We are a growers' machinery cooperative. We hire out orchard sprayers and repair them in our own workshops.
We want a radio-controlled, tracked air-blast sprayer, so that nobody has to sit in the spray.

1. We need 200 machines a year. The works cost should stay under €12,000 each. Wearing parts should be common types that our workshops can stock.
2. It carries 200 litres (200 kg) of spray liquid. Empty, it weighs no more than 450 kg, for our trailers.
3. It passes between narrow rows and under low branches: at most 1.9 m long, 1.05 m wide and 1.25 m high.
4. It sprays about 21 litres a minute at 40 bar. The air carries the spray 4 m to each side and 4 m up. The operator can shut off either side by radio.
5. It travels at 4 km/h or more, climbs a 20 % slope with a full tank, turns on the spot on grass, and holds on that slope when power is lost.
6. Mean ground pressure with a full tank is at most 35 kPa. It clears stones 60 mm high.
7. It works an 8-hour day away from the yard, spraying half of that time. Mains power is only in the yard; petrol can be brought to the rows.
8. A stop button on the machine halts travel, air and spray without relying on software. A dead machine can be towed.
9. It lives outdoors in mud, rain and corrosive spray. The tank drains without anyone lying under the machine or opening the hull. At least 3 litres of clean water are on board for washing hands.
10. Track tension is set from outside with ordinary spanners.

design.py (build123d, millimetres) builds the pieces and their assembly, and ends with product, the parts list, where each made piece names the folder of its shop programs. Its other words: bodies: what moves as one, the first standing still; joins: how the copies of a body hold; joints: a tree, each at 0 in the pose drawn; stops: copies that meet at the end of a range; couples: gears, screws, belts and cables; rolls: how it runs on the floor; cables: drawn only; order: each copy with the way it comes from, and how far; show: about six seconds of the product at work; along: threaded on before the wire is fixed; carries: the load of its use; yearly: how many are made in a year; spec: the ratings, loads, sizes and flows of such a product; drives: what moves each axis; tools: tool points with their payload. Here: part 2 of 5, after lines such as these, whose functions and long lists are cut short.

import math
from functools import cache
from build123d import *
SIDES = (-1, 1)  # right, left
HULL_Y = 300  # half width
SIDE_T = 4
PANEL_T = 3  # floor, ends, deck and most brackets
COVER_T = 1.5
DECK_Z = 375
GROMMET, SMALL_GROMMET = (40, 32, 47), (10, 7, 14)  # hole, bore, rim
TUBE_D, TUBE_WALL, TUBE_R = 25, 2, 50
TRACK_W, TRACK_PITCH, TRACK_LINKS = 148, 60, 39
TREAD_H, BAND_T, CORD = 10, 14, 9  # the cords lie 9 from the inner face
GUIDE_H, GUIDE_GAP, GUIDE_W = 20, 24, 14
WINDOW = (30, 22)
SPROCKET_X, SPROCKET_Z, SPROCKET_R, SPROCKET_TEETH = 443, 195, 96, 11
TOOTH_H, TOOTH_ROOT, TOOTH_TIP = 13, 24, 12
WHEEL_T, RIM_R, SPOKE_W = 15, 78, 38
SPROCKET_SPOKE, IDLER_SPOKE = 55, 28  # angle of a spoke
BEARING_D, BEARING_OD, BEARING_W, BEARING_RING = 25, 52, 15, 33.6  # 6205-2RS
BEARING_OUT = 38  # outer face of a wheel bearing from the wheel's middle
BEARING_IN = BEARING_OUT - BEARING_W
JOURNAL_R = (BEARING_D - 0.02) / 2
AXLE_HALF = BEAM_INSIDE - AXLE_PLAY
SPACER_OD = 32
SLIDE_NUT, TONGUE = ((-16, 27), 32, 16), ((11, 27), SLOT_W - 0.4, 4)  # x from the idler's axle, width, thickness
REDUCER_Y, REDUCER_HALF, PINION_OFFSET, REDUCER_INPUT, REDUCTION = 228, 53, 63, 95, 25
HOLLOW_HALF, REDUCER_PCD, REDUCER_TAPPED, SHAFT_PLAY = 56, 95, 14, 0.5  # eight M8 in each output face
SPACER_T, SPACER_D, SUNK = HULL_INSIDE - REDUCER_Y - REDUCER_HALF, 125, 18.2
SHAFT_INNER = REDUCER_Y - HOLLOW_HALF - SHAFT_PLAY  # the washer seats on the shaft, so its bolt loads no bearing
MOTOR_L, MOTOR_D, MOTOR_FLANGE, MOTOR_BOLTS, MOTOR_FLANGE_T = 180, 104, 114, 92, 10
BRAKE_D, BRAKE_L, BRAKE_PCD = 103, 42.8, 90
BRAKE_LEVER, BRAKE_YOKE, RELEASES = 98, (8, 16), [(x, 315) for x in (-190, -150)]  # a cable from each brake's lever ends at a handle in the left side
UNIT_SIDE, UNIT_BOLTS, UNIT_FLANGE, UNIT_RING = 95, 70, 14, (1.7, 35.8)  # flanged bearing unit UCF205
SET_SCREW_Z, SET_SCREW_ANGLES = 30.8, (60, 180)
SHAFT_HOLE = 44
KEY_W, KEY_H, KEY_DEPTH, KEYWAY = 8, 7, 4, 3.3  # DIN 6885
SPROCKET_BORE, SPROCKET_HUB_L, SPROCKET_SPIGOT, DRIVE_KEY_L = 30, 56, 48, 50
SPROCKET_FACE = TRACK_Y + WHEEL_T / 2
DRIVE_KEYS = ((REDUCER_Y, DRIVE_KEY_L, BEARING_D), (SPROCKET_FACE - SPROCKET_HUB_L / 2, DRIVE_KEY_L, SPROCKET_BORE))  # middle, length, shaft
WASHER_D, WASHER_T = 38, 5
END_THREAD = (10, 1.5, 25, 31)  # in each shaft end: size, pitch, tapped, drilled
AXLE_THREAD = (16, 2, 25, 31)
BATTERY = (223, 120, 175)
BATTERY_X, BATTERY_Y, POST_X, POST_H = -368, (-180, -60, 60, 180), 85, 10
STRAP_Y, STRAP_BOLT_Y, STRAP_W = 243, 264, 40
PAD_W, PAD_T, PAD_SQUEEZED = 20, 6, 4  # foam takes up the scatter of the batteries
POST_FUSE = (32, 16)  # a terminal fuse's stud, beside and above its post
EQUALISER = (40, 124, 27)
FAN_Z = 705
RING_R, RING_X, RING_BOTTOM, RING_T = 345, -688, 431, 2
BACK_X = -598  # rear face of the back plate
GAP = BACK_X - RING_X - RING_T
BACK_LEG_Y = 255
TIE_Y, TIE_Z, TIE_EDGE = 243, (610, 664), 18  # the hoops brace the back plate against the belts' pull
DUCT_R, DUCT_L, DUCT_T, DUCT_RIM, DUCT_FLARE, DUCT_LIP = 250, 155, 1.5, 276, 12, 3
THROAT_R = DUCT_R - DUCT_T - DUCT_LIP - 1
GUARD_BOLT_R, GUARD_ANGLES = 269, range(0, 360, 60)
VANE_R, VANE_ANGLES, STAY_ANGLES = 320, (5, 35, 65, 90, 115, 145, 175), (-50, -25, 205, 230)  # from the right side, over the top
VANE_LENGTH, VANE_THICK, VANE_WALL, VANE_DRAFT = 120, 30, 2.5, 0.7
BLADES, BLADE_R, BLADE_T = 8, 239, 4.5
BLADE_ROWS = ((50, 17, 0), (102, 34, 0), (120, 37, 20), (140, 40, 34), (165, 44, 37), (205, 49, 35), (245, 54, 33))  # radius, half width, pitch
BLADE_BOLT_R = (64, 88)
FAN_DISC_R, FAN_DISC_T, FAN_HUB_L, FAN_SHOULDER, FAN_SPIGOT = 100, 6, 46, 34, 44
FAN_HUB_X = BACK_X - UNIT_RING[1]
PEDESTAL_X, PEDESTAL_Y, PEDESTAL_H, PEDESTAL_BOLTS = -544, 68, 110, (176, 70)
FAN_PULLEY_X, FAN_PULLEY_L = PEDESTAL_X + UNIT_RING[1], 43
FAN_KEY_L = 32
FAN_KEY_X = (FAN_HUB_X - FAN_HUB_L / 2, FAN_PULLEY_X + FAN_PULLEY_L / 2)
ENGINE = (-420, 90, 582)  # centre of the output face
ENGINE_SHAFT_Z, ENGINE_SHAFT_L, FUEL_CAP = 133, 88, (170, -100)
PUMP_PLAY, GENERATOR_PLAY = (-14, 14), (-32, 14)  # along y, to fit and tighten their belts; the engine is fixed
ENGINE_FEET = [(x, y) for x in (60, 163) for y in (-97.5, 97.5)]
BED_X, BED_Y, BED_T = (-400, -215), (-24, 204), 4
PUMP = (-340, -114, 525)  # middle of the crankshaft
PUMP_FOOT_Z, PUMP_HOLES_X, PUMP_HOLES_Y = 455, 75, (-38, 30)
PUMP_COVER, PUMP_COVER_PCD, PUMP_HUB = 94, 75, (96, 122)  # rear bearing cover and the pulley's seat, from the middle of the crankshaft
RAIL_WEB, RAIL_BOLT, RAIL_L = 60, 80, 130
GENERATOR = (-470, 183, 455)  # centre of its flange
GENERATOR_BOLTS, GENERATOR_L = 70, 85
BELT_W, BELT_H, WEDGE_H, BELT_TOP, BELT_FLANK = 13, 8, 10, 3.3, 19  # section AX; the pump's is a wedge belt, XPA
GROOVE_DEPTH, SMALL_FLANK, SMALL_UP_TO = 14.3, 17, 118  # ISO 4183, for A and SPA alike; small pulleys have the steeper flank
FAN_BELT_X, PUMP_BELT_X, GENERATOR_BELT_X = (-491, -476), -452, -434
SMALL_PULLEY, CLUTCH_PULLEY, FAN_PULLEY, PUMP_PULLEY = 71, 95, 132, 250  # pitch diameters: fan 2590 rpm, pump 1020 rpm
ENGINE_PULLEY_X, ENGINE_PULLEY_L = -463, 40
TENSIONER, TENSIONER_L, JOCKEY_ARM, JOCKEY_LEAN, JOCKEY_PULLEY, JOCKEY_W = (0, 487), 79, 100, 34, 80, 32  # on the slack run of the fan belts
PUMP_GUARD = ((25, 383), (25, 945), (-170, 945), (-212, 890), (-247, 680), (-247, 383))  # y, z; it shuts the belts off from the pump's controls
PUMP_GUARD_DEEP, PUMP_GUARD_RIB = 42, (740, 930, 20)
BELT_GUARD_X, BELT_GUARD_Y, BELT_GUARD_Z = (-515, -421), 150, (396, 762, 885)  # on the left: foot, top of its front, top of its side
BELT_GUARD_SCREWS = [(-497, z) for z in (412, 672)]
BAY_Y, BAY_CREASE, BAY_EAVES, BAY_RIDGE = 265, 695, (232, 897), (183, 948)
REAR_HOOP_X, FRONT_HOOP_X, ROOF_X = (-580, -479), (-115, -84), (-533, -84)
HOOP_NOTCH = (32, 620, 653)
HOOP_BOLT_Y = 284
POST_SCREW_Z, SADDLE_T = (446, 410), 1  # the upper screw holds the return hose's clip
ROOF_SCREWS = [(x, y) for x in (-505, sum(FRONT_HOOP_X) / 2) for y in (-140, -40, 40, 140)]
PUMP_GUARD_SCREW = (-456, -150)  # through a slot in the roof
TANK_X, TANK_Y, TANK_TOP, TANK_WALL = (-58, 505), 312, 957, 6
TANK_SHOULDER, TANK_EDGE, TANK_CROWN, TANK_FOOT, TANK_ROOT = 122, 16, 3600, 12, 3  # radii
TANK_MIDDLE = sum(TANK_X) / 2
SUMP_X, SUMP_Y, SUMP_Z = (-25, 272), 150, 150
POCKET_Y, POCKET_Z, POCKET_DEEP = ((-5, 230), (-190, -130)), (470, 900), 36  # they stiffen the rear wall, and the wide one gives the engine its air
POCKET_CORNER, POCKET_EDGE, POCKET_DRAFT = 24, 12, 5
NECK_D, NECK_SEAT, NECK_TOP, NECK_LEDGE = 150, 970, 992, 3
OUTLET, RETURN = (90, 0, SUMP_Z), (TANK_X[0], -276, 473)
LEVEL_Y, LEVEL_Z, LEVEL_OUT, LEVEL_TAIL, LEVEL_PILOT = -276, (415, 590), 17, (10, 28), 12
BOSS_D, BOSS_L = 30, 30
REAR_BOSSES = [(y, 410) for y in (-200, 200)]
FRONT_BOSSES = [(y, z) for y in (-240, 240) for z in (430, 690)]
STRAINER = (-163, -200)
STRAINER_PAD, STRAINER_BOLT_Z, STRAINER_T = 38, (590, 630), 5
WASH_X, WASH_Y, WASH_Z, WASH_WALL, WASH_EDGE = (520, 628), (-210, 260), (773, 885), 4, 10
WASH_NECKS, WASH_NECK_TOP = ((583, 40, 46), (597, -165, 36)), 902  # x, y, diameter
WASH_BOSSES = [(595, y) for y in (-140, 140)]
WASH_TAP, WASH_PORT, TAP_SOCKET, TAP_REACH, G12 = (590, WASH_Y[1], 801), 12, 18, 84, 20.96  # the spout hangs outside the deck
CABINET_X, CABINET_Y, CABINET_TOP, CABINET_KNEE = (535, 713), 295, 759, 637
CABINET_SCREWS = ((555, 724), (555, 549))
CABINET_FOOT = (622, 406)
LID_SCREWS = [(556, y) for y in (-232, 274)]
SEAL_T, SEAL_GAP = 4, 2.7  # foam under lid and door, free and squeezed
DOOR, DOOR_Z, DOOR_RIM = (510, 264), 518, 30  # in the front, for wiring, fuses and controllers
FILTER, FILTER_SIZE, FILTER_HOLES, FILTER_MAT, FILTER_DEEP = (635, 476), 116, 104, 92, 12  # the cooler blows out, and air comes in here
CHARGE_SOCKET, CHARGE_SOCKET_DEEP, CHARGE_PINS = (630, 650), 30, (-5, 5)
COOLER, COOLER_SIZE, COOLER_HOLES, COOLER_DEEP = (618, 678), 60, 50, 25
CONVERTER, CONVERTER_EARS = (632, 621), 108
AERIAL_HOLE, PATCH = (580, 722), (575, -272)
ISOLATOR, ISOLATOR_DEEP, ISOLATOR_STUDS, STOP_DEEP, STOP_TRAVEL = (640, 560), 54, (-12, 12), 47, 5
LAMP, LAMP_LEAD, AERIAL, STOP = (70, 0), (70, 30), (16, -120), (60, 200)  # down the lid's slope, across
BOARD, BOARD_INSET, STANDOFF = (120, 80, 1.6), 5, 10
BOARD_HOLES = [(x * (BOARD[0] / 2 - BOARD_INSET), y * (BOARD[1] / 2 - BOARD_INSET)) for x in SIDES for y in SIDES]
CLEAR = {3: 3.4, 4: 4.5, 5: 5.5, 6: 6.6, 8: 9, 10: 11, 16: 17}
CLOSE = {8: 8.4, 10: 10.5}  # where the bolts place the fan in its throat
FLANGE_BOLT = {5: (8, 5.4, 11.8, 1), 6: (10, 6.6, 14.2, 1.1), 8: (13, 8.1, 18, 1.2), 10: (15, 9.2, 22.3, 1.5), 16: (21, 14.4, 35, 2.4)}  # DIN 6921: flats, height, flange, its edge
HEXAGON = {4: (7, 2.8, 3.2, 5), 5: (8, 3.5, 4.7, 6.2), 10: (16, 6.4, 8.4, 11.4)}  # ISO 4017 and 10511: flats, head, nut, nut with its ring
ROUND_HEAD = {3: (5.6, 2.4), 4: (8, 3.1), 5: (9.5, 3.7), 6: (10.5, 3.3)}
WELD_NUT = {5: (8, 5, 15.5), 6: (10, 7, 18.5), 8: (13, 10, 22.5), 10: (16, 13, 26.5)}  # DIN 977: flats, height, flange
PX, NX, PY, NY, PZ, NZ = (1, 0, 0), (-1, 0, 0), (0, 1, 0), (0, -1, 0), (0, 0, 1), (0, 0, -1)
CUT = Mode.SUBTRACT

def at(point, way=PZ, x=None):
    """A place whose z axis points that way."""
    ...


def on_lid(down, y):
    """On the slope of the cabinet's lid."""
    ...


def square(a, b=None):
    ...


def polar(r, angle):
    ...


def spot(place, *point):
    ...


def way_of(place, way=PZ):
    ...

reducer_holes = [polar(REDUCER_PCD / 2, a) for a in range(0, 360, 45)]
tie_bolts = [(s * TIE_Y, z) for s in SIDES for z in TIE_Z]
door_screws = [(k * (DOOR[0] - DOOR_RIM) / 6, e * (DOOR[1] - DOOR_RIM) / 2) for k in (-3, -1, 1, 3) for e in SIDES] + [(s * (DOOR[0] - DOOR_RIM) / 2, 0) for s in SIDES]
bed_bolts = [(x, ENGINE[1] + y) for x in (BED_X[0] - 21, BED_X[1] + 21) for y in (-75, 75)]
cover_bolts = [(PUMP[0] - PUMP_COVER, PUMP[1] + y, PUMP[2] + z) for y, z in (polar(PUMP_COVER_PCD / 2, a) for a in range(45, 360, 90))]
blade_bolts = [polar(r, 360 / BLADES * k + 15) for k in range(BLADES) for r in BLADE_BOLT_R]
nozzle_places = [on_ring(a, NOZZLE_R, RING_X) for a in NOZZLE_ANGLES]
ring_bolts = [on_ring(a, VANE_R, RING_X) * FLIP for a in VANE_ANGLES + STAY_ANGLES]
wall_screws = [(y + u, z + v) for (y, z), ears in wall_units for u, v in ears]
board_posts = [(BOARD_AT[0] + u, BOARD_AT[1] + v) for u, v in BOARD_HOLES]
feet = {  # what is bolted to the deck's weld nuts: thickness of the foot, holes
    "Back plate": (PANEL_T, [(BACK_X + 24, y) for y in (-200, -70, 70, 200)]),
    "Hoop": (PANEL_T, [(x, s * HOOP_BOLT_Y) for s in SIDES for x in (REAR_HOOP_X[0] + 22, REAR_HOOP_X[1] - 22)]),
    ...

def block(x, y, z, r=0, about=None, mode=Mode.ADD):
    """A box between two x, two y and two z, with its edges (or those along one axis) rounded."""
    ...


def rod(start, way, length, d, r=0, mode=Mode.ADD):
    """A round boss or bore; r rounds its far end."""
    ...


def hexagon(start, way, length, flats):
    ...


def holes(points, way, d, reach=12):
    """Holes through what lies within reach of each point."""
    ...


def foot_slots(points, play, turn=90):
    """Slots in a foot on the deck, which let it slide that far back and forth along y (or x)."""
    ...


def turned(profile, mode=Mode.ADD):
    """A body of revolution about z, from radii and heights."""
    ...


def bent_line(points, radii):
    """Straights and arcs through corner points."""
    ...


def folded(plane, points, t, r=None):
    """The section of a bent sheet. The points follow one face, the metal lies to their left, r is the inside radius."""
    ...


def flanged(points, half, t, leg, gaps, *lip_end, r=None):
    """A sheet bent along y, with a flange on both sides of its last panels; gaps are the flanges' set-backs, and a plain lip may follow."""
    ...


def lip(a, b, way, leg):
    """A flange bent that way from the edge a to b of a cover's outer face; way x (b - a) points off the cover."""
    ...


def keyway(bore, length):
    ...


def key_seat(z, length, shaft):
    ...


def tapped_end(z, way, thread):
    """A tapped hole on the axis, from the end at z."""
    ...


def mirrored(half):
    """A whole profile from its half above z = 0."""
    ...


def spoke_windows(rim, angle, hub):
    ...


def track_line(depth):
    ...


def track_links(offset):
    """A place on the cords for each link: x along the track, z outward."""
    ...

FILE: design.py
def make_sprocket():
    centre = Vector(SPROCKET_X, SPROCKET_Z)
    window = min((p.position - centre for p in track_links(TRACK_PITCH / 2)), key=lambda v: (v - Vector(SPROCKET_R, 0)).length)
    with BuildPart() as sprocket:
        with BuildSketch():
            Circle(SPROCKET_R)
            with PolarLocations(0, SPROCKET_TEETH, math.degrees(math.atan2(window.Y, window.X))):
                Polygon((SPROCKET_R - 2, -TOOTH_ROOT / 2 - 1), (SPROCKET_R + TOOTH_H, -TOOTH_TIP / 2), (SPROCKET_R + TOOTH_H, TOOTH_TIP / 2), (SPROCKET_R - 2, TOOTH_ROOT / 2 + 1), align=None)
        extrude(amount=WHEEL_T / 2, both=True)
        fillet(sprocket.edges().filter_by(Axis.Z).filter_by(lambda e: abs(e.center().Y) > 1e-6), 3)
        spoke_windows(RIM_R, SPROCKET_SPOKE, SPROCKET_SPIGOT / 2 + 12)
        Cylinder(SPROCKET_SPIGOT / 2 + 0.15, WHEEL_T, mode=CUT)
    return sprocket.part


def hub_outside(d, shoulder, spigot, length):
    return [(spigot / 2 - 1, length), (spigot / 2, length - 1), (spigot / 2, shoulder), (d / 2, shoulder), (d / 2, 1), (d / 2 - 1, 0)]


def hub_bore(d, length):
    return [(d / 2 + 0.8, 0), (d / 2, 0.8), (d / 2, length - 0.8), (d / 2 + 0.8, length)]


SPROCKET_HUB = hub_outside(58, SPROCKET_HUB_L - WHEEL_T, SPROCKET_SPIGOT, SPROCKET_HUB_L)
FAN_HUB = hub_outside(52, FAN_SHOULDER, FAN_SPIGOT, FAN_HUB_L)


def make_sprocket_hub():
    with BuildPart() as hub:
        turned(SPROCKET_HUB + hub_bore(SPROCKET_BORE, SPROCKET_HUB_L))
        keyway(SPROCKET_BORE, SPROCKET_HUB_L)
    return hub.part


def stepped(ends, radii):
    """The outline of a shaft with a collar between two seats, from its upper end down."""
    (a, b, c, d), (r, collar, q) = ends, radii
    return [(q - 1, d), (q, d - 1), (q, c), (collar - 0.5, c), (collar, c - 0.5), (collar, b + 0.5), (collar - 0.5, b), (r, b), (r, a + 1), (r - 1, a)]


def shaft(profile, thread, keys=()):
    top, bottom = profile[0][1], profile[-1][1]
    with BuildPart() as part:
        turned([(0, top), *profile, (0, bottom)])
        tapped_end(top, -1, thread)
        tapped_end(bottom, 1, thread)
        for key in keys:
            key_seat(*key)
    return part.part


AXLE = stepped((-AXLE_HALF, -BEARING_IN, BEARING_IN, AXLE_HALF), (JOURNAL_R, 15.5, JOURNAL_R))
DRIVE_SHAFT = stepped((SHAFT_INNER, HULL_Y + UNIT_RING[1], SPROCKET_FACE - SPROCKET_HUB_L, SPROCKET_FACE - 1), (JOURNAL_R, 18, SPROCKET_BORE / 2 - 0.01))
FAN_SHAFT = stepped((FAN_HUB_X - FAN_HUB_L + 1, BACK_X - UNIT_RING[0], PEDESTAL_X + UNIT_RING[0], FAN_PULLEY_X + FAN_PULLEY_L - 1), (JOURNAL_R, 15.5, JOURNAL_R))
FAN_KEYS = [(x, FAN_KEY_L, BEARING_D) for x in FAN_KEY_X]
SPACER_L, SPACER_BORE = AXLE_HALF - BEARING_OUT, BEARING_D + 0.2


def make_axle():
    return shaft(AXLE, AXLE_THREAD)


def make_idler_axle():
    """Hollow, so that one bolt clamps it from outside."""
    with BuildPart() as axle:
        turned([(CLEAR[16] / 2, AXLE[0][1]), *AXLE, (CLEAR[16] / 2, AXLE[-1][1])])
    return axle.part


def make_slide_nut():
    """Its tongue runs in the beam's inner slot and keeps it from turning."""
    (x, w, t), (tongue_x, tongue_w, tongue_t) = SLIDE_NUT, TONGUE
    with BuildPart() as nut:
        block(x, (-w / 2, w / 2), (-t, 0))
        block(tongue_x, (-tongue_w / 2, tongue_w / 2), (0, tongue_t))
        holes([(0, 0, 0)], PZ, 16, t)
    return nut.part


def make_drive_shaft():
    return shaft(DRIVE_SHAFT, END_THREAD, DRIVE_KEYS)


def make_fan_shaft():
    return shaft(FAN_SHAFT, END_THREAD, FAN_KEYS)


def sleeve(outside, bore, length):
    with BuildPart() as part:
        with BuildSketch():
            Circle(outside / 2)
            Circle(bore / 2, mode=CUT)
        extrude(amount=length)
    return part.part


def make_axle_spacer():
    return sleeve(SPACER_OD, SPACER_BORE, SPACER_L)


def make_end_washer():
    return sleeve(WASHER_D, 10.5, WASHER_T)


def make_reducer_spacer():
    """Carries the reducer's bolt circle over to the flange bearing's square."""
    r = CLEAR[8] / 2
    with BuildPart() as spacer:
        turned([(35, 0), (SPACER_D / 2, 0), (SPACER_D / 2, SPACER_T), (35, SPACER_T)])
        holes([(*p, SPACER_T / 2) for p in square(UNIT_BOLTS)], PZ, 10)
        with Locations(*reducer_holes[::2]):
            turned([(0, 0), (r, 0), (r, SPACER_T + r - SUNK / 2), (SUNK / 2, SPACER_T), (0, SPACER_T)], CUT)
    return spacer.part


# Fan unit


def arch(x, bottom):
    """A plate's outline: round over the fan's axis, straight below it."""
    with BuildSketch(Plane.YZ.offset(x)) as outline:
        with Locations((0, FAN_Z)):
            Circle(RING_R)
            Rectangle(2 * RING_R, FAN_Z - bottom, align=(Align.CENTER, Align.MAX))
        with Locations((0, bottom)):
            Rectangle(2 * RING_R, RING_R, align=(Align.CENTER, Align.MAX), mode=CUT)
    return outline.sketch


def make_back_plate():
    with BuildPart() as plate:
        extrude(arch(BACK_X, RING_BOTTOM), amount=PANEL_T)
        extrude(folded(Plane.XZ, [(BACK_X, RING_BOTTOM), (BACK_X, DECK_Z), (BACK_X + 42, DECK_Z)], PANEL_T), amount=BACK_LEG_Y, both=True)
        holes([p.position + Vector(GAP, 0, 0) for p in ring_bolts], PX, CLEAR[6])
        holes([(BACK_X, 0, FAN_Z)], PX, SHAFT_HOLE)
        holes([(BACK_X, y, FAN_Z + z) for y, z in square(UNIT_BOLTS)] + [(BACK_X, *TENSIONER)], PX, CLOSE[10])
        holes([(BACK_X, y, FAN_Z + z) for y, z in square(*PEDESTAL_BOLTS)], PX, CLOSE[8])
        holes([(BACK_X, *p) for p in tie_bolts], PX, CLEAR[8])
        holes([(x, y, DECK_Z) for x, y in feet["Back plate"][1]], PZ, CLEAR[8])
    return plate.part


def make_nozzle_ring():
    with BuildPart() as ring:
        extrude(arch(RING_X, RING_BOTTOM + 10), amount=RING_T)
        extrude(folded(Plane.XZ, [(RING_X, RING_BOTTOM + 10), (RING_X, RING_BOTTOM), (BACK_X - 1, RING_BOTTOM)], RING_T), amount=RING_R, both=True)  # shuts the outlet below
        holes([(RING_X, 0, FAN_Z)], PX, 2 * THROAT_R)
        holes([p.position for p in ring_bolts], PX, CLEAR[6])
        holes([p.position for p in nozzle_places], PX, 13.5)
    return ring.part


DUCT_INSIDE = [(THROAT_R, DUCT_T), (DUCT_R - DUCT_T, DUCT_T), (DUCT_R - DUCT_T, DUCT_L), (DUCT_RIM, DUCT_L)]


def make_duct():
    with BuildPart() as duct:
        inside = [Vector(r, 0, z) for r, z in DUCT_INSIDE]
        outside = [Vector(THROAT_R, 0, 0), Vector(DUCT_R, 0, 0), Vector(DUCT_R, 0, DUCT_L - DUCT_T), Vector(DUCT_RIM, 0, DUCT_L - DUCT_T)]
        ends = [Edge.make_line(inside[k], outside[k]) for k in (0, -1)]
        revolve(Face(Wire(bent_line(inside, (DUCT_LIP, DUCT_FLARE + DUCT_T)) + bent_line(outside, (DUCT_LIP + DUCT_T, DUCT_FLARE)) + ends)), Axis.Z)
        holes([(*polar(GUARD_BOLT_R, a), DUCT_L) for a in GUARD_ANGLES], PZ, CLEAR[5])
    return duct.part


def vane_body(inset, z0, z1, lean):
    """A length of the vane's oval; lean 1 narrows toward the end, -1 widens."""
    with BuildPart() as body:
        for z in (z0, z1):
            less = inset + lean * z * math.tan(math.radians(VANE_DRAFT))
            with BuildSketch(Plane.XY.offset(z)):
                Ellipse(VANE_LENGTH / 2 - less, VANE_THICK / 2 - less)
        loft(ruled=True)
    return body.part


def make_vane():
    end, taper = GAP / 2, GAP / 2 * math.tan(math.radians(VANE_DRAFT))
    with BuildPart() as vane:
        add(vane_body(0, 0, end, 1))
        add(vane_body(VANE_WALL + taper, VANE_WALL / 2, end + 1, -1), mode=CUT)  # cored from both ends
        turned([(0, 0), (6.2, 0), (6.2 - taper, end), (0, end)])  # boss for the bolt
        with BuildSketch(Plane.XZ):
            Trapezoid(2.4, end, 90 - VANE_DRAFT, align=(Align.CENTER, Align.MIN))  # ties the boss to the walls
        extrude(amount=VANE_THICK / 2 - 1.5, both=True)
        turned([(0, 0), (3.3, 0), (3.3 + taper, end), (0, end)], CUT)
        with BuildSketch(Plane.XZ):
            Polygon((RING_R - VANE_R + 8, end), (VANE_LENGTH / 2, end - 11), (VANE_LENGTH / 2, end), align=None)  # the tip narrows outside the ring
        extrude(amount=VANE_THICK, both=True, mode=CUT)
        mirror(about=Plane.XY)
    return vane.part


STAY = (12, 2)  # tube: outside, wall


def make_ring_stay():
    return sleeve(STAY[0], STAY[0] - 2 * STAY[1], GAP)


def blade_section(r, half, pitch, low, high):
    rise = half * math.tan(math.radians(pitch))
    return Face(Wire.make_polygon([(r, -half, low - rise), (r, half, low + rise), (r, half, high + rise), (r, -half, high - rise)]))


def make_fan_blade():
    sections = [blade_section(*row, -BLADE_T / 2, BLADE_T / 2) for row in BLADE_ROWS]
    with BuildPart() as blade:
        loft(sections[:2], ruled=True)  # flat root, clamped between the discs
        loft(sections[1:])
        Cylinder(BLADE_R, BLADE_R, mode=Mode.INTERSECT)
        holes([(r, 0, 0) for r in BLADE_BOLT_R], PZ, CLEAR[6])
    return blade.part


def make_fan_hub():
    with BuildPart() as hub:
        turned(FAN_HUB + hub_bore(BEARING_D, FAN_HUB_L))
        keyway(BEARING_D, FAN_HUB_L)
    return hub.part


def rotor_disc(bore, hole, t):
    with BuildPart() as disc:
        with BuildSketch():
            Circle(FAN_DISC_R)
            Circle(bore / 2, mode=CUT)
            with Locations(*blade_bolts):
                Circle(hole / 2, mode=CUT)
        extrude(amount=t)
    return disc.part


def make_fan_disc():
    return rotor_disc(FAN_SPIGOT + 0.3, 6, FAN_DISC_T)


def make_blade_clamp():
    return rotor_disc(FAN_SPIGOT + 0.5, CLEAR[6], PANEL_T)


def make_fan_pedestal():
    foot, face, y = BACK_X + PANEL_T, PEDESTAL_X - SIDE_T, PEDESTAL_Y - SIDE_T
    with BuildPart() as pedestal:
        extrude(folded(Plane.XY.offset(FAN_Z), [(foot, y + 40), (foot, y), (face, y), (face, -y), (foot, -y), (foot, -y - 40)], SIDE_T), amount=PEDESTAL_H / 2, both=True)
        holes([(face, 0, FAN_Z)], PX, SHAFT_HOLE)
        holes([(face, y, FAN_Z + z) for y, z in square(UNIT_BOLTS)], PX, CLOSE[10])
        holes([(foot, y, FAN_Z + z) for y, z in square(*PEDESTAL_BOLTS)], PX, CLOSE[8])
    return pedestal.part


# Belt drive

FAN_GROOVES = [x - FAN_PULLEY_X for x in FAN_BELT_X]
ENGINE_GROOVES = [x - ENGINE_PULLEY_X for x in (PUMP_BELT_X, GENERATOR_BELT_X)]


def groove_half(pitch_d, depth):
    """Half the width of a groove, that far under the rim."""
    return BELT_W / 2 - depth * math.tan(math.radians(SMALL_FLANK if pitch_d <= SMALL_UP_TO else BELT_FLANK))


def grooves(pitch_d, places):
    top, floor = pitch_d / 2 + BELT_TOP, groove_half(pitch_d, GROOVE_DEPTH)
    for z in places:
        turned([(top, z - BELT_W / 2), (top, z + BELT_W / 2), (top - GROOVE_DEPTH, z + floor), (top - GROOVE_DEPTH, z - floor)], CUT)


def pulley_outside(pitch_d, length, hub=0):
    r = pitch_d / 2 + BELT_TOP
    return [(r - 0.5, length), (r, length - 0.5), (r, hub + 0.5), (r - 0.5, hub), *([(22, hub), (22, 0.5), (21.5, 0)] if hub else [])]


FAN_PULLEY_RIM, ENGINE_PULLEY_RIM = pulley_outside(FAN_PULLEY, FAN_PULLEY_L, 7), pulley_outside(SMALL_PULLEY, ENGINE_PULLEY_L)


def pulley(rim, pitch_d, places):
    length = rim[0][1]
    with BuildPart() as part:
        turned(rim + hub_bore(BEARING_D, length))
        grooves(pitch_d, places)
        keyway(BEARING_D, length)
    return part.part


def make_fan_pulley():
    return pulley(FAN_PULLEY_RIM, FAN_PULLEY, FAN_GROOVES)


def make_engine_pulley():
    return pulley(ENGINE_PULLEY_RIM, SMALL_PULLEY, ENGINE_GROOVES)


# Bay


def make_engine_bed():
    (x0, x1), top = BED_X, ENGINE[2] - ENGINE_SHAFT_Z - BED_T
    with BuildPart() as bed:
        line = [(x0 - 37, DECK_Z), (x0 + BED_T, DECK_Z), (x0 + BED_T, top), (x1 - BED_T, top), (x1 - BED_T, DECK_Z), (x1 + 37, DECK_Z)]
        extrude(folded(Plane.XZ.offset(-BED_Y[1]), line, BED_T), amount=BED_Y[1] - BED_Y[0])
        holes([(ENGINE[0] + x, ENGINE[1] + y, top) for x, y in ENGINE_FEET], PZ, CLEAR[10])
        holes([(*p, DECK_Z) for p in bed_bolts], PZ, CLEAR[8])
        block((x0 + 37, x1 - 37), (BED_Y[0] + 48, BED_Y[1] - 48), (top, top + BED_T), 20, Axis.Z, CUT)  # air to the engine's sump
    return bed.part


def make_pump_rail():
    top, web = PUMP_FOOT_Z - PANEL_T, PANEL_T - RAIL_WEB
    with BuildPart() as rail:
        extrude(folded(Plane.XZ, [(-RAIL_BOLT - 15, DECK_Z), (web, DECK_Z), (web, top), (-PUMP_HOLES_X / 2 + 15, top)], PANEL_T), amount=RAIL_L / 2, both=True)
        with BuildSketch(Plane.XY.offset(top)):  # slots, so that one rail suits both sides
            with Locations(*[(-PUMP_HOLES_X / 2, e * (PUMP_HOLES_Y[1] - PUMP_HOLES_Y[0]) / 2) for e in SIDES]):
                SlotCenterToCenter(10, CLEAR[8], rotation=90)
        extrude(amount=PANEL_T, mode=CUT)
        foot_slots([(x - PUMP[0], y - PUMP[1]) for x, y in feet["Rail"][1][:2]], PUMP_PLAY)
    return rail.part


def make_generator_bracket():
    (x, y, z), (right, left) = GENERATOR, GENERATOR_PLAY
    middle, half = y + (right + left) / 2, (GENERATOR_BOLTS + left - right) / 2 + 14
    with BuildPart() as bracket:
        extrude(folded(Plane.XZ.offset(-middle), [(x - 44, DECK_Z), (x + SIDE_T, DECK_Z), (x + SIDE_T, z + 50)], SIDE_T), amount=half, both=True)
        with BuildSketch(Plane.YZ.offset(x)):
            with Locations((y + right + half, z)):
                SlotCenterToCenter(2 * half, 24)  # the shaft slides in from the left
            with Locations(*[(middle + u, z + v) for u, v in square(GENERATOR_BOLTS)]):
                SlotCenterToCenter(left - right, CLEAR[8])
        extrude(amount=SIDE_T, mode=CUT)
        holes([(*p, DECK_Z) for p in feet["Generator foot"][1]], PZ, CLEAR[8])
    return bracket.part


def make_pump_guard():
    """Screwed to the pump's bearing cover, so that it goes with the pump when the belt is tightened; its top lip is then screwed to the roof."""
    x, (low, high, deep) = PUMP[0] - PUMP_COVER, PUMP_GUARD_RIB
    corners = [Vector(x, *p) for p in PUMP_GUARD]
    with BuildPart() as guard:
        with BuildSketch(Plane.YZ.offset(x)):
            Polygon(*PUMP_GUARD, align=None)
        extrude(amount=-COVER_T)
        for a, b in (corners[1:3], corners[3:5], corners[4:]):
            lip(a + (b - a).normalized() * 2, b - (b - a).normalized() * 2, NX, PUMP_GUARD_DEEP)
        lip((x, PUMP_GUARD[0][0], low), (x, PUMP_GUARD[0][0], high), NX, deep)
        holes([(x, *PUMP[1:])], PX, 54)
        holes(cover_bolts, PX, CLEAR[6])
        holes([(*PUMP_GUARD_SCREW, BAY_RIDGE[1])], PZ, CLEAR[6])
    return guard.part


def make_belt_guard():
    (x0, x1), (foot, front, top), face = BELT_GUARD_X, BELT_GUARD_Z, BAY_Y + COVER_T
    side = lambda z: BAY_Y - (BAY_Y - BAY_EAVES[0]) * (z - BAY_CREASE) / (BAY_EAVES[1] - BAY_CREASE)  # where the hoop leans in
    with BuildPart() as guard:
        extrude(folded(Plane.YZ.offset(x0), [(side(top), top), (BAY_Y, BAY_CREASE), (BAY_Y, foot)], COVER_T), amount=x1 - x0)
        lip((x1, face, BAY_CREASE - 6), (x1, face, foot), NY, face - BELT_GUARD_Y)
        with BuildSketch(Plane.YZ.offset(x1 + COVER_T)):
            Polygon((BELT_GUARD_Y, BAY_CREASE - 6), (BAY_Y - 8, BAY_CREASE - 6), (side(front) - 8, front), (BELT_GUARD_Y, front), align=None)
        extrude(amount=COVER_T)
        holes([(x, BAY_Y, z) for x, z in BELT_GUARD_SCREWS], PY, CLEAR[6])
    return guard.part


def make_strainer_bracket():
    x, y = STRAINER[0], STRAINER[1] + STRAINER_PAD
    with BuildPart() as bracket:
        extrude(folded(Plane.YZ.offset(x), [(y, STRAINER_BOLT_Z[1] + 14), (y, DECK_Z), (y + 40, DECK_Z)], STRAINER_T), amount=28, both=True)
        holes([(x, y, z) for z in STRAINER_BOLT_Z], PY, CLEAR[6])
        holes([(*p, DECK_Z) for p in feet["Strainer foot"][1]], PZ, CLEAR[8])
    return bracket.part


def hoop(x, t, bolts, rear=False):
    """The right half of a hoop of the bay."""
    line = [(-0.5, BAY_RIDGE[1]), (-BAY_RIDGE[0], BAY_RIDGE[1]), (-BAY_EAVES[0], BAY_EAVES[1]), (-BAY_Y, BAY_CREASE), (-BAY_Y, DECK_Z + t), (-HOOP_BOLT_Y - 15, DECK_Z + t)]
    with BuildPart() as part:
        extrude(folded(Plane.YZ.offset(x[0]), line, t), amount=x[1] - x[0])
        holes([(*p, DECK_Z) for p in bolts if p[1] < 0], PZ, CLEAR[8])
        holes([(u, y, BAY_RIDGE[1]) for u, y in ROOF_SCREWS if x[0] < u < x[1] and y < 0], PZ, CLEAR[6])
        if rear:
            face, low, high = BACK_X + PANEL_T, TIE_Z[0] - TIE_EDGE, TIE_Z[1] + TIE_EDGE
            extrude(folded(Plane.XY.offset(low), [(face, TIE_EDGE - TIE_Y), (face, -BAY_Y), (x[0], -BAY_Y)], t), amount=high - low)  # tab to the back plate
            holes([(face, -TIE_Y, z) for z in TIE_Z], PX, CLEAR[8])
    return part.part


def make_right_hoop():
    plain, edge = hoop(REAR_HOOP_X, PANEL_T, feet["Hoop"][1], rear=True), REAR_HOOP_X[1]
    with BuildPart() as part:
        add(plain)
        block((edge - HOOP_NOTCH[0], edge + 5), (-BAY_Y - 10, 10 - BAY_Y), HOOP_NOTCH[1:], 2, Axis.Y, CUT)
    return part.part


def make_left_hoop():
    plain = mirror(hoop(REAR_HOOP_X, PANEL_T, feet["Hoop"][1], rear=True), Plane.XZ)
    with BuildPart() as part:
        add(plain)
        holes([(x, BAY_Y, z) for x, z in BELT_GUARD_SCREWS], PY, CLEAR[6])
    return part.part


POST_MIDDLE = sum(FRONT_HOOP_X) / 2


def make_bay_post():
    plain = hoop(FRONT_HOOP_X, SIDE_T, feet["Post"][1])
    with BuildPart() as post:
        add(plain)
        holes([(POST_MIDDLE, -BAY_Y, z) for z in POST_SCREW_Z], PY, CLEAR[6])
    return post.part


def make_roof():
    with BuildPart() as roof:
        line = [(-BAY_EAVES[0], BAY_EAVES[1]), (-BAY_RIDGE[0], BAY_RIDGE[1]), BAY_RIDGE, BAY_EAVES]
        extrude(folded(Plane.YZ.offset(ROOF_X[0]), line, COVER_T, PANEL_T), amount=ROOF_X[1] - ROOF_X[0])
        holes([(*p, BAY_RIDGE[1]) for p in ROOF_SCREWS], PZ, CLEAR[6])
        holes([(ENGINE[0] + FUEL_CAP[0], ENGINE[1] + FUEL_CAP[1], BAY_RIDGE[1])], PZ, 110)  # over the fuel cap
        with BuildSketch(Plane.XY.offset(BAY_RIDGE[1])):
            with Locations(PUMP_GUARD_SCREW):
                SlotCenterToCenter(PUMP_PLAY[1] - PUMP_PLAY[0], CLEAR[6], rotation=90)
        extrude(amount=COVER_T, mode=CUT)
    return roof.part


# Tanks


def tank_pocket(y, inset):
    """What a pocket takes out of the rear wall."""
    with BuildPart() as pocket:
        with BuildSketch(Plane.YZ.offset(TANK_X[0] + inset)):
            with Locations((sum(y) / 2, sum(POCKET_Z) / 2)):
                RectangleRounded(y[1] - y[0] + 2 * inset, POCKET_Z[1] - POCKET_Z[0] + 2 * inset, POCKET_CORNER + inset)
        extrude(amount=POCKET_DEEP, taper=POCKET_DRAFT)
        fillet(pocket.faces().sort_by(Axis.X)[-1].edges(), POCKET_EDGE + inset)
    return pocket.part


def tank_body(inset, neck_top):
    """The tank's outside, or with the wall as inset the room in it."""
    edge, half, top = TANK_EDGE - inset, TANK_Y - inset, TANK_TOP - inset
    pockets = [tank_pocket(y, inset) for y in POCKET_Y]
    with BuildPart() as body:
        with BuildSketch(Plane.YZ.offset(TANK_MIDDLE)) as section:
            with Locations((0, top)):
                Rectangle(2 * half, TANK_TOP, align=(Align.CENTER, Align.MAX))
            fillet(section.vertices().group_by(Axis.Y)[-1], TANK_SHOULDER - inset)
        crown = Axis((TANK_MIDDLE, 0, TANK_TOP - TANK_CROWN), PY)
        revolve(section.sketch.rotate(crown, -10), crown, 20)
        block((TANK_X[0] + inset, TANK_X[1] - inset), (-2 * half, 2 * half), (DECK_Z + inset, 2 * top), mode=Mode.INTERSECT)
        ends = body.faces().filter_by(Axis.X)
        fillet([e for f in ends for e in f.edges() if e.center().Z > DECK_Z + inset + 1], edge)
        fillet(body.faces().sort_by(Axis.Z)[0].edges(), TANK_FOOT - inset)
        block((SUMP_X[0] + inset, SUMP_X[1] - inset), (inset - SUMP_Y, SUMP_Y - inset), (SUMP_Z + inset, DECK_Z + 50), edge)
        rod((TANK_MIDDLE, 0, top - 30), PZ, neck_top - top + 30, NECK_D - 2 * inset)
        fillet([edge for face in body.faces() for wire in face.inner_wires() for edge in wire.edges()], TANK_ROOT + 0.8 * max(inset, 0))  # where neck and sump leave the walls
        add(pockets, mode=CUT)
        fillet([edge for wire in body.faces().filter_by(Axis.X).sort_by(Axis.X)[0].inner_wires() for edge in wire.edges()], POCKET_EDGE - inset)
    return body.part


TANK_PORTS = [(OUTLET, PZ, 20), (RETURN, PX, 10), *(((TANK_X[1], LEVEL_Y, z), NX, LEVEL_PILOT) for z in LEVEL_Z)]


def make_tank():
    outside, room = tank_body(0, NECK_SEAT), tank_body(TANK_WALL, NECK_SEAT + 1)
    with BuildPart() as tank:
        add(outside)
        add(room, mode=CUT)
        for point, way, d in TANK_PORTS:
            holes([point], way, d)
    return tank.part


def wash_body(inset):
    with BuildPart() as body:
        block((WASH_X[0] + inset, WASH_X[1] - inset), (WASH_Y[0] + inset, WASH_Y[1] - inset), (WASH_Z[0] + inset, WASH_Z[1] - inset), WASH_EDGE - inset)
    return body.part


WASH_PORTS = [(WASH_TAP, NY, WASH_PORT), *(((x, y, WASH_Z[1]), NZ, d - 2 * WASH_WALL) for x, y, d in WASH_NECKS)]


def make_wash_tank():
    outside, room = wash_body(0), wash_body(WASH_WALL)
    with BuildPart() as tank:
        add(outside)
        add(room, mode=CUT)
        for point, way, d in WASH_PORTS:
            holes([point], way, d, 2 * WASH_WALL)
    return tank.part


def make_tank_bracket():
    x, z = TANK_X[0] - BOSS_L, REAR_BOSSES[0][1]
    with BuildPart() as bracket:
        extrude(folded(Plane.XZ, [(x - 50, DECK_Z), (x, DECK_Z), (x, z + 16)], SIDE_T), amount=20, both=True)
        holes([(x, 0, z)], PX, CLEAR[8])
        foot_slots([(feet["Tank foot"][1][0][0], 0)], (-6, 6), 0)  # takes up the scatter of the moulding
    return bracket.part


# Cabinet

CABINET_INSIDE = CABINET_Y - COVER_T
DOORWAY = (DOOR[0] - 2 * DOOR_RIM, DOOR[1] - 2 * DOOR_RIM, 10)

def make_cabinet_back():
    x, leg, back = CABINET_X[0], 36, 2 * PANEL_T + 2
    with BuildPart() as wall:
        extrude(folded(Plane.XZ, [(x + leg, CABINET_TOP), (x, CABINET_TOP), (x, DECK_Z), (x + leg, DECK_Z)], PANEL_T), amount=CABINET_INSIDE - back, both=True)
        line = [(x + leg, CABINET_INSIDE), (x, CABINET_INSIDE), (x, -CABINET_INSIDE), (x + leg, -CABINET_INSIDE)]
        extrude(folded(Plane.XY.offset(DECK_Z + back), line, PANEL_T), amount=CABINET_TOP - DECK_Z - 2 * back)
        for d, points in ((CLEAR[8], FRONT_BOSSES), (CLEAR[5], wall_screws), (3, board_posts)):
            holes([(x, *p) for p in points], PX, d)
        holes([(u, s * CABINET_INSIDE, z) for s in SIDES for u, z in CABINET_SCREWS], PY, CLEAR[6])
        holes([(*p, CABINET_TOP) for p in LID_SCREWS], PZ, CLEAR[6])
        holes([(*p, DECK_Z) for p in feet["Cabinet"][1][:2]], PZ, CLEAR[8])
    return wall.part


def make_cabinet_foot():
    with BuildPart() as foot:
        extrude(folded(Plane.YZ, [(CABINET_INSIDE - 38, DECK_Z), (CABINET_INSIDE, DECK_Z), (CABINET_INSIDE, CABINET_FOOT[1] + 14)], PANEL_T), amount=20, both=True)
        holes([(0, CABINET_INSIDE, CABINET_FOOT[1])], PY, CLEAR[6])
        holes([(0, feet["Cabinet"][1][-1][1], DECK_Z)], PZ, CLEAR[8])
    return foot.part


def make_cabinet_shell():
    x0, x1 = CABINET_X
    knee, corner = CABINET_KNEE - COVER_T * math.tan(math.radians(22.5)), x1 - 2 * COVER_T
    eaves = CABINET_TOP - (corner - knee)
    with BuildPart() as shell:
        extrude(folded(Plane.XY.offset(DECK_Z), [(x0, -CABINET_Y), (x1, -CABINET_Y), (x1, CABINET_Y), (x0, CABINET_Y)], COVER_T), amount=CABINET_TOP - DECK_Z)
        with BuildSketch(Plane.XZ):
            Polygon((knee - 3, CABINET_TOP), (knee + 2, CABINET_TOP - 2), (corner, eaves), (corner, eaves - 5), (x1, eaves - 5), (x1, CABINET_TOP), align=None)
        extrude(amount=CABINET_Y, both=True, mode=CUT)
        holes([(x, s * CABINET_Y, z) for s in SIDES for x, z in (*CABINET_SCREWS, CABINET_FOOT)], PY, CLEAR[6])
        with BuildSketch(Plane.XZ.offset(CABINET_INSIDE)):  # right side
            with Locations(COOLER):
                Circle(COOLER_SIZE / 2 - 4)  # the fan's grille
                Circle(COOLER_SIZE / 4, mode=CUT)
                for turn in (45, 135):
                    Rectangle(COOLER_SIZE, 4, rotation=turn, mode=CUT)
                with Locations(*square(COOLER_HOLES)):
                    Circle(CLEAR[4] / 2)
            with Locations(CONVERTER):
                with GridLocations(CONVERTER_EARS, 0, 2, 1):
                    Circle(CLEAR[4] / 2)
            with Locations(AERIAL_HOLE):
                Circle(SMALL_GROMMET[0] / 2)
        extrude(amount=COVER_T, mode=CUT)
        with BuildSketch(Plane.XZ.offset(-CABINET_Y)):  # left side
            with Locations(ISOLATOR, CHARGE_SOCKET):
                Circle(11.15)
            with Locations(FILTER):
                RectangleRounded(FILTER_MAT - 8, FILTER_MAT - 8, 6)
                with Locations(*square(FILTER_HOLES)):
                    Circle(CLEAR[4] / 2)
        extrude(amount=COVER_T, mode=CUT)
        with BuildSketch(Plane((x1, 0, DOOR_Z), PY, PX)):  # front
            RectangleRounded(*DOORWAY)
            with Locations(*door_screws):
                Circle(CLEAR[6] / 2)
        extrude(amount=-COVER_T, mode=CUT)
    return shell.part


def door_plate(t, window):
    with BuildPart() as plate:
        with BuildSketch():
            RectangleRounded(*DOOR, 10)
            if window:
                RectangleRounded(*DOORWAY, mode=CUT)
            with Locations(*door_screws):
                Circle(CLEAR[6] / 2, mode=CUT)
        extrude(amount=t)
    return plate.part


def make_cabinet_door():
    return door_plate(COVER_T, window=False)


LID_TOP, LID_LIP = CABINET_TOP + COVER_T, 22
LID_SLOPE = (CABINET_X[1] + SEAL_GAP + COVER_T - CABINET_KNEE) * math.sqrt(2)


def make_cabinet_lid():
    nose = spot(on_lid(LID_SLOPE, 0), 0, 0, 0)
    with BuildPart() as lid:
        flanged([(nose.X, nose.Z - LID_LIP), (nose.X, nose.Z), (CABINET_KNEE, LID_TOP), (CABINET_X[0] - 2, LID_TOP)], CABINET_Y + SEAL_GAP + COVER_T, COVER_T, 14, ((7, 7), (7, 0)))
        holes([(*p, LID_TOP) for p in LID_SCREWS + WASH_BOSSES], PZ, CLEAR[6])
        for place, d in ((LAMP, CLEAR[8]), (LAMP_LEAD, SMALL_GROMMET[0]), (AERIAL, 6.5), (STOP, 22.3)):
            holes([on_lid(*place).position], way_of(on_lid(*place)), d)
    return lid.part


def make_control_board():
    with BuildPart() as board:
        with BuildSketch():
            Rectangle(*BOARD[:2])
            with Locations(*BOARD_HOLES):
                Circle(1.6, mode=CUT)
        extrude(amount=BOARD[2])
    return board.part


# Bought: fasteners


def shank(d, length):
    turned([(0, 0), (d / 2, 0), (d / 2, 0.6 - length), (d / 2 - 0.6, -length), (0, -length)])


def flanged_hexagon(d, height):
    flats, _, flange, edge = FLANGE_BOLT[d]
    hexagon((0, 0, 0), PZ, height, flats)
    turned([(0.48 * flats, height), (flats, height), (flats, height - 0.3 * flats)], CUT)
    turned([(0, 0), (flange / 2, 0), (flange / 2, edge), (flats / 2 - 0.5, edge + 0.22 * (flange - flats)), (0, edge + 0.22 * (flange - flats))])


@cache
def make_flange_bolt(d, length):
    with BuildPart() as bolt:
        flanged_hexagon(d, FLANGE_BOLT[d][1])
        shank(d, length)
    return bolt.part


@cache
def make_flange_nut(d):
    with BuildPart() as nut:
        flanged_hexagon(d, d)
        rod((0, 0, 0), PZ, d, d, mode=CUT)
    return nut.part


@cache
def make_hexagon_bolt(d, length):
    with BuildPart() as bolt:
        hexagon((0, 0, 0), PZ, HEXAGON[d][1], HEXAGON[d][0])
        shank(d, length)
    return bolt.part


def make_panel_nut():
    with BuildPart() as nut:
        hexagon((0, 0, 0), PZ, 6, 27)
        rod((0, 0, 0), PZ, 6, 22, mode=CUT)
    return nut.part


@cache
def make_lock_nut(d):
    flats, _, height, overall = HEXAGON[d]
    with BuildPart() as nut:
        hexagon((0, 0, 0), PZ, height, flats)
        rod((0, 0, height), PZ, overall - height, 0.94 * flats, 0.1 * d)  # holds the nylon ring
        rod((0, 0, 0), PZ, overall, d, mode=CUT)
    return nut.part


@cache
def make_sunk_screw(d, length):
    """ISO 10642."""
    head = 1.12 * d
    with BuildPart() as screw:
        turned([(0, 0), (head, 0), (d / 2, d / 2 - head), (0, d / 2 - head)])
        shank(d, length)
        with BuildSketch():
            RegularPolygon(0.36 * d, 6)
        extrude(amount=-0.4 * d, mode=CUT)
    return screw.part


@cache
def make_weld_nut(d):
    flats, height, flange = WELD_NUT[d]
    with BuildPart() as nut:
        hexagon((0, 0, 0), PZ, height, flats)
        rod((0, 0, 0), PZ, 2, flange)
        rod((0, 0, 0), PZ, height, d, mode=CUT)
    return nut.part


def make_set_screw():
    with BuildPart() as screw:
        shank(6, 6)
        with BuildSketch():
            RegularPolygon(1.5, 6, major_radius=False)
        extrude(amount=-2.5, mode=CUT)
    return screw.part


@cache
def make_round_screw(d, length):
    head, height = ROUND_HEAD[d]
    with BuildPart() as screw:
        rod((0, 0, 0), PZ, height, head, 0.6 * height)
        shank(d, length)
        with BuildSketch(Plane.XY.offset(height)):
            RegularPolygon(0.36 * d, 6)
        extrude(amount=-0.6 * height, mode=CUT)
    return screw.part


@cache
def make_key(length):
    with BuildPart() as key:
        with BuildSketch():
            SlotOverall(length, KEY_W)
        extrude(amount=KEY_H)
    return key.part


def make_standoff():
    with BuildPart() as post:
        hexagon((0, 0, 0), PZ, STANDOFF, 5.5)
        shank(3, 6)
        rod((0, 0, STANDOFF), NZ, 7, 3, mode=CUT)
    return post.part


def make_grommet(size, panel):
    with BuildPart() as grommet:
        hole, r, rim = (d / 2 for d in size)
        turned([(r, 2), (rim, 2), (rim, 0), (hole, 0), (hole, -panel), (rim, -panel), (rim, -panel - 2), (r, -panel - 2)])
    return grommet.part


def make_tube_plug():
    bore = TUBE_D - 2 * TUBE_WALL
    with BuildPart() as plug:
        rod((0, 0, 0), PZ, 4, TUBE_D, 3)
        rod((0, 0, 0), NZ, 14, bore - 2)
        for z in (-4, -8, -12):
            rod((0, 0, z), NZ, 0.8, bore + 0.6)  # ribs, which bend over in the tube
        rod((0, 0, 2.6), NZ, 20, bore - 4.6, mode=CUT)
    return plug.part


# Bought: running gear and drives


def make_track():
    half = TRACK_W / 2
    with BuildPart() as link:  # a chevron outside, two guide lugs inside
        with BuildSketch(Plane.XY.offset(-4)):
            Polygon((-17, -half), (11, -half), (19, -30), (15, 0), (19, 30), (11, half), (-17, half), (-7, 30), (-13, 0), (-7, -30), align=None)
        with BuildSketch(Plane.XY.offset(BAND_T - CORD + TREAD_H)):
            Polygon((-12, 2 - half), (5, 2 - half), (13, -30), (9, 0), (13, 30), (5, half - 2), (-12, half - 2), (-2, 30), (-8, 0), (-2, -30), align=None)
        loft(ruled=True)
        for s in SIDES:
            with BuildSketch(Plane.XZ.offset(s * GUIDE_GAP / 2)):
                Polygon((-15, -3), (-9, 3 - CORD - GUIDE_H), (-4, -CORD - GUIDE_H), (4, -CORD - GUIDE_H), (9, 3 - CORD - GUIDE_H), (15, -3), align=None)
            extrude(amount=s * GUIDE_W)
    with BuildPart() as track:
        extrude(Face(track_line(BAND_T), [track_line(0)]), amount=half + 0.01, both=True)
        with Locations(*track_links(0)):
            add(link.part)
        with Locations(*track_links(TRACK_PITCH / 2)):
            Box(*WINDOW, 2 * BAND_T, mode=CUT)  # the sprocket's teeth stand in these
    return track.part


def make_bearing_inner():
    return sleeve(BEARING_RING, BEARING_D, BEARING_W)


def make_bearing_outer():
    with BuildPart() as ring:
        r, seal, out = BEARING_RING / 2 + 0.05, BEARING_OD / 2 - 3, BEARING_OD / 2
        turned([(r, 0.5), (seal, 0.5), (seal, 0), (out, 0), (out, BEARING_W), (seal, BEARING_W), (seal, BEARING_W - 0.5), (r, BEARING_W - 0.5)])
    return ring.part


def make_unit_housing():
    with BuildPart() as housing:
        block((-UNIT_SIDE / 2, UNIT_SIDE / 2), (-UNIT_SIDE / 2, UNIT_SIDE / 2), (0, UNIT_FLANGE), 12.5, Axis.Z)
        turned([(0, UNIT_FLANGE), (33.5, UNIT_FLANGE), (31, 27), (0, 27)])
        rod((0, 0, 21), NY, 41, 6)  # grease nipple
        turned([(0, 0), (26, 0), (26, 7), (BEARING_RING / 2 + 0.1, 7), (BEARING_RING / 2 + 0.1, 24), (25, 24), (25, 27), (0, 27)], CUT)
        holes([(*p, 5) for p in square(UNIT_BOLTS)], PZ, 12)
    return housing.part


def make_unit_ring():
    with BuildPart() as ring:
        turned([(BEARING_D / 2, UNIT_RING[0]), (BEARING_RING / 2, UNIT_RING[0]), (BEARING_RING / 2, UNIT_RING[1]), (BEARING_D / 2, UNIT_RING[1])])
        for a in SET_SCREW_ANGLES:
            rod((0, 0, SET_SCREW_Z), (*polar(1, a), 0), BEARING_RING, 6, mode=CUT)
    return ring.part


PINION_R, WHEEL_R = 19, 43.5


def make_reducer_case():
    """About the output axis, y; the motor's flange looks to -x."""
    flange = MOTOR_FLANGE / 2
    with BuildPart() as case:
        block((-72, 72), (-43, 43), (-72, 102), 12, Axis.Y)
        rod((0, -REDUCER_HALF, 0), PY, 2 * REDUCER_HALF, 122)
        rod((-60, 0, PINION_OFFSET), NX, REDUCER_INPUT - 60, 70)
        block((-REDUCER_INPUT, 14 - REDUCER_INPUT), (-flange, flange), (PINION_OFFSET - flange, PINION_OFFSET + flange), 10, Axis.X)
        for y in (-30, -15, 0, 15, 30):
            block((70, 78), (y - 2, y + 2), (-55, 90))  # cooling ribs
        hexagon((30, 0, 102), PZ, 8, 14)  # oil plug
        rod((0, -15.1, 0), PY, 30.2, 2 * WHEEL_R + 4, mode=CUT)
        rod((0, -REDUCER_HALF, 0), PY, 2 * REDUCER_HALF, 40.2, mode=CUT)
        rod((3.9 - REDUCER_INPUT, 0, PINION_OFFSET), PX, 148.2, 2 * PINION_R + 0.2, mode=CUT)
        rod((-REDUCER_INPUT, 0, PINION_OFFSET), PX, 4, 30, mode=CUT)
        for s in SIDES:
            holes([(x, s * REDUCER_HALF, z) for x, z in reducer_holes], PY, 8, REDUCER_TAPPED)
        holes([(-REDUCER_INPUT, y, PINION_OFFSET + z) for y, z in square(MOTOR_BOLTS)], PX, 8, 14)
    return case.part


def make_reducer_wheel():
    with BuildPart() as wheel:
        turned(mirrored([(BEARING_D / 2, HOLLOW_HALF), (20, HOLLOW_HALF), (20, 15), (WHEEL_R, 15)]))
        block((0, BEARING_D / 2 + KEYWAY), (-KEY_W / 2, KEY_W / 2), (-HOLLOW_HALF, HOLLOW_HALF), mode=CUT)
    return wheel.part


def keyed_shaft(start, way, length, d, key, side=PX, play=0, mode=Mode.ADD):
    """A shaft end with its key fitted, or the keyed bore that takes it."""
    rod(start, way, length, d, mode=mode)
    with Locations(at(start, way, side)):
        Box(d / 2 + 0.4 * key + play, key, length, align=(Align.MIN, Align.CENTER, Align.MIN), mode=mode)


def make_reducer_pinion():
    with BuildPart() as pinion:
        rod((0, 0, -4), NZ, 148, 2 * PINION_R)
        keyed_shaft((0, 0, 0), NZ, 43, 19, 6, play=0.3, mode=CUT)
    return pinion.part


MOTOR_BOX = (125, 173)  # terminal box, from the flange


def make_motor_stator():
    """z runs from the flange to the tail, x is up."""
    flange = MOTOR_FLANGE / 2
    with BuildPart() as stator:
        block((-flange, flange), (-flange, flange), (0, MOTOR_FLANGE_T), 10, Axis.Z)
        with BuildSketch():
            Circle(MOTOR_D / 2)
        extrude(amount=MOTOR_L)
        with BuildSketch(Plane.XY.offset(30)):
            with PolarLocations(MOTOR_D / 2, 24, 7.5):
                Rectangle(8, 6)  # between the cooling ribs
        extrude(amount=90, mode=CUT)
        block((40, 78), (-28, 28), MOTOR_BOX, 4, Axis.X)
        turned([(0, 0), (10.1, 0), (10.1, 24), (28, 24), (28, MOTOR_L - 24), (10.1, MOTOR_L - 24), (10.1, MOTOR_L), (0, MOTOR_L)], CUT)
        holes([(*p, 0) for p in square(MOTOR_BOLTS)], PZ, CLEAR[8])
        holes([(*p, MOTOR_L) for p in brake_bolts], PZ, 5, 14)
    return stator.part


def make_motor_rotor():
    with BuildPart() as rotor:
        turned([(0, 0), (10, 0), (10, 24.2), (27.5, 24.2), (27.5, MOTOR_L - 24.2), (10, MOTOR_L - 24.2), (10, MOTOR_L - 1), (0, MOTOR_L - 1)])
        keyed_shaft((0, 0, 0), NZ, 40, 19, 6)
        keyed_shaft((0, 0, MOTOR_L - 1), PZ, 24, 14, 5)
    return rotor.part


brake_bolts = [polar(BRAKE_PCD / 2, a) for a in (60, 180, 300)]


def make_brake_body():
    with BuildPart() as body:
        turned([(15.5, 7.2), (BRAKE_D / 2, 7.2), (BRAKE_D / 2, BRAKE_L - 1), (BRAKE_D / 2 - 1, BRAKE_L), (15.5, BRAKE_L)])
        for p in brake_bolts:
            rod((*p, 0), PZ, 8, 9)
        rod((0, 0, BRAKE_YOKE[0]), PZ, BRAKE_YOKE[1] - BRAKE_YOKE[0], BRAKE_D + 6)  # yoke of the hand release
        rod((-BRAKE_D / 2, 0, sum(BRAKE_YOKE) / 2), NX, BRAKE_LEVER + 6 - BRAKE_D / 2, 7)  # its lever
        block((-BRAKE_LEVER - 8, 4 - BRAKE_D / 2), (-8, 8), (26, 30))  # stop for the cable's sheath
        holes([(-BRAKE_LEVER, 0, 28)], PZ, 5.5, 3)
        rod((0, 0, 0), PZ, BRAKE_L, 31, mode=CUT)
        holes([(*p, 0) for p in brake_bolts], PZ, 5.3, BRAKE_L)
    return body.part


def make_brake_disc():
    with BuildPart() as disc:
        turned([(0, 0.1), (39.5, 0.1), (39.5, 7.1), (15, 7.1), (15, 20), (0, 20)])
        keyed_shaft((0, 0, 0), PZ, 20, 14, 5, play=0.3, mode=CUT)
    return disc.part


def make_release_handle():
    """Pulled and turned, it holds a brake off."""
    with BuildPart() as handle:
        hexagon((0, 0, 0), PZ, 5, 17)
        rod((0, 0, 0), PZ, 20, 8)
        block((-17, 17), (-6, 6), (18, 30), 4)
        shank(10, 20)
    return handle.part


def make_battery():
    x, y, z = BATTERY
    with BuildPart() as battery:
        block((-x / 2, x / 2), (-y / 2, y / 2), (0, z), 4)
        for e in SIDES:
            rod((e * POST_X, 0, z), PZ, POST_H, 16)
            rod((e * POST_X, 0, z), PZ, POST_H, 6, mode=CUT)
    return battery.part


def make_battery_pad():
    with BuildPart() as pad:
        block((-PAD_W / 2, PAD_W / 2), (10 - STRAP_Y, STRAP_Y - 10), (-PAD_T, 0))
    return pad.part


def make_terminal_fuse():
    """A bar with the fuse on its end, about the screw in the post."""
    reach, height = POST_FUSE
    with BuildPart() as fuse:
        block((-8, reach + 10), (-10, 10), (0, 2), 3, Axis.Z)
        block((reach - 10, reach + 10), (-10, 10), (2, 12), 3, Axis.Z)
        rod((reach, 0, 0), PZ, height, 8)
        rod((0, 0, 0), PZ, 2, CLEAR[6], mode=CUT)
    return fuse.part


def make_battery_sensor():
    """A shunt with a thermistor, about the screw in the post."""
    reach, height = POST_FUSE
    with BuildPart() as sensor:
        block((-8, reach + 10), (-10, 10), (0, 2), 3, Axis.Z)
        block((12, reach + 10), (-24, 10), (0, 10), 3, Axis.Z)
        rod((reach, 0, 0), PZ, height, 8)
        rod((0, 0, 0), PZ, 2, CLEAR[6], mode=CUT)
    return sensor.part


def make_equaliser():
    x, y, z = EQUALISER
    with BuildPart() as equaliser:
        block((-x / 2, x / 2), (-y / 2, y / 2), (0, z), 3, Axis.Z)
    return equaliser.part


# Bought: engine, about the centre of its output face; the shaft points to -x

CYLINDER = Rot(-30, 0, 0)
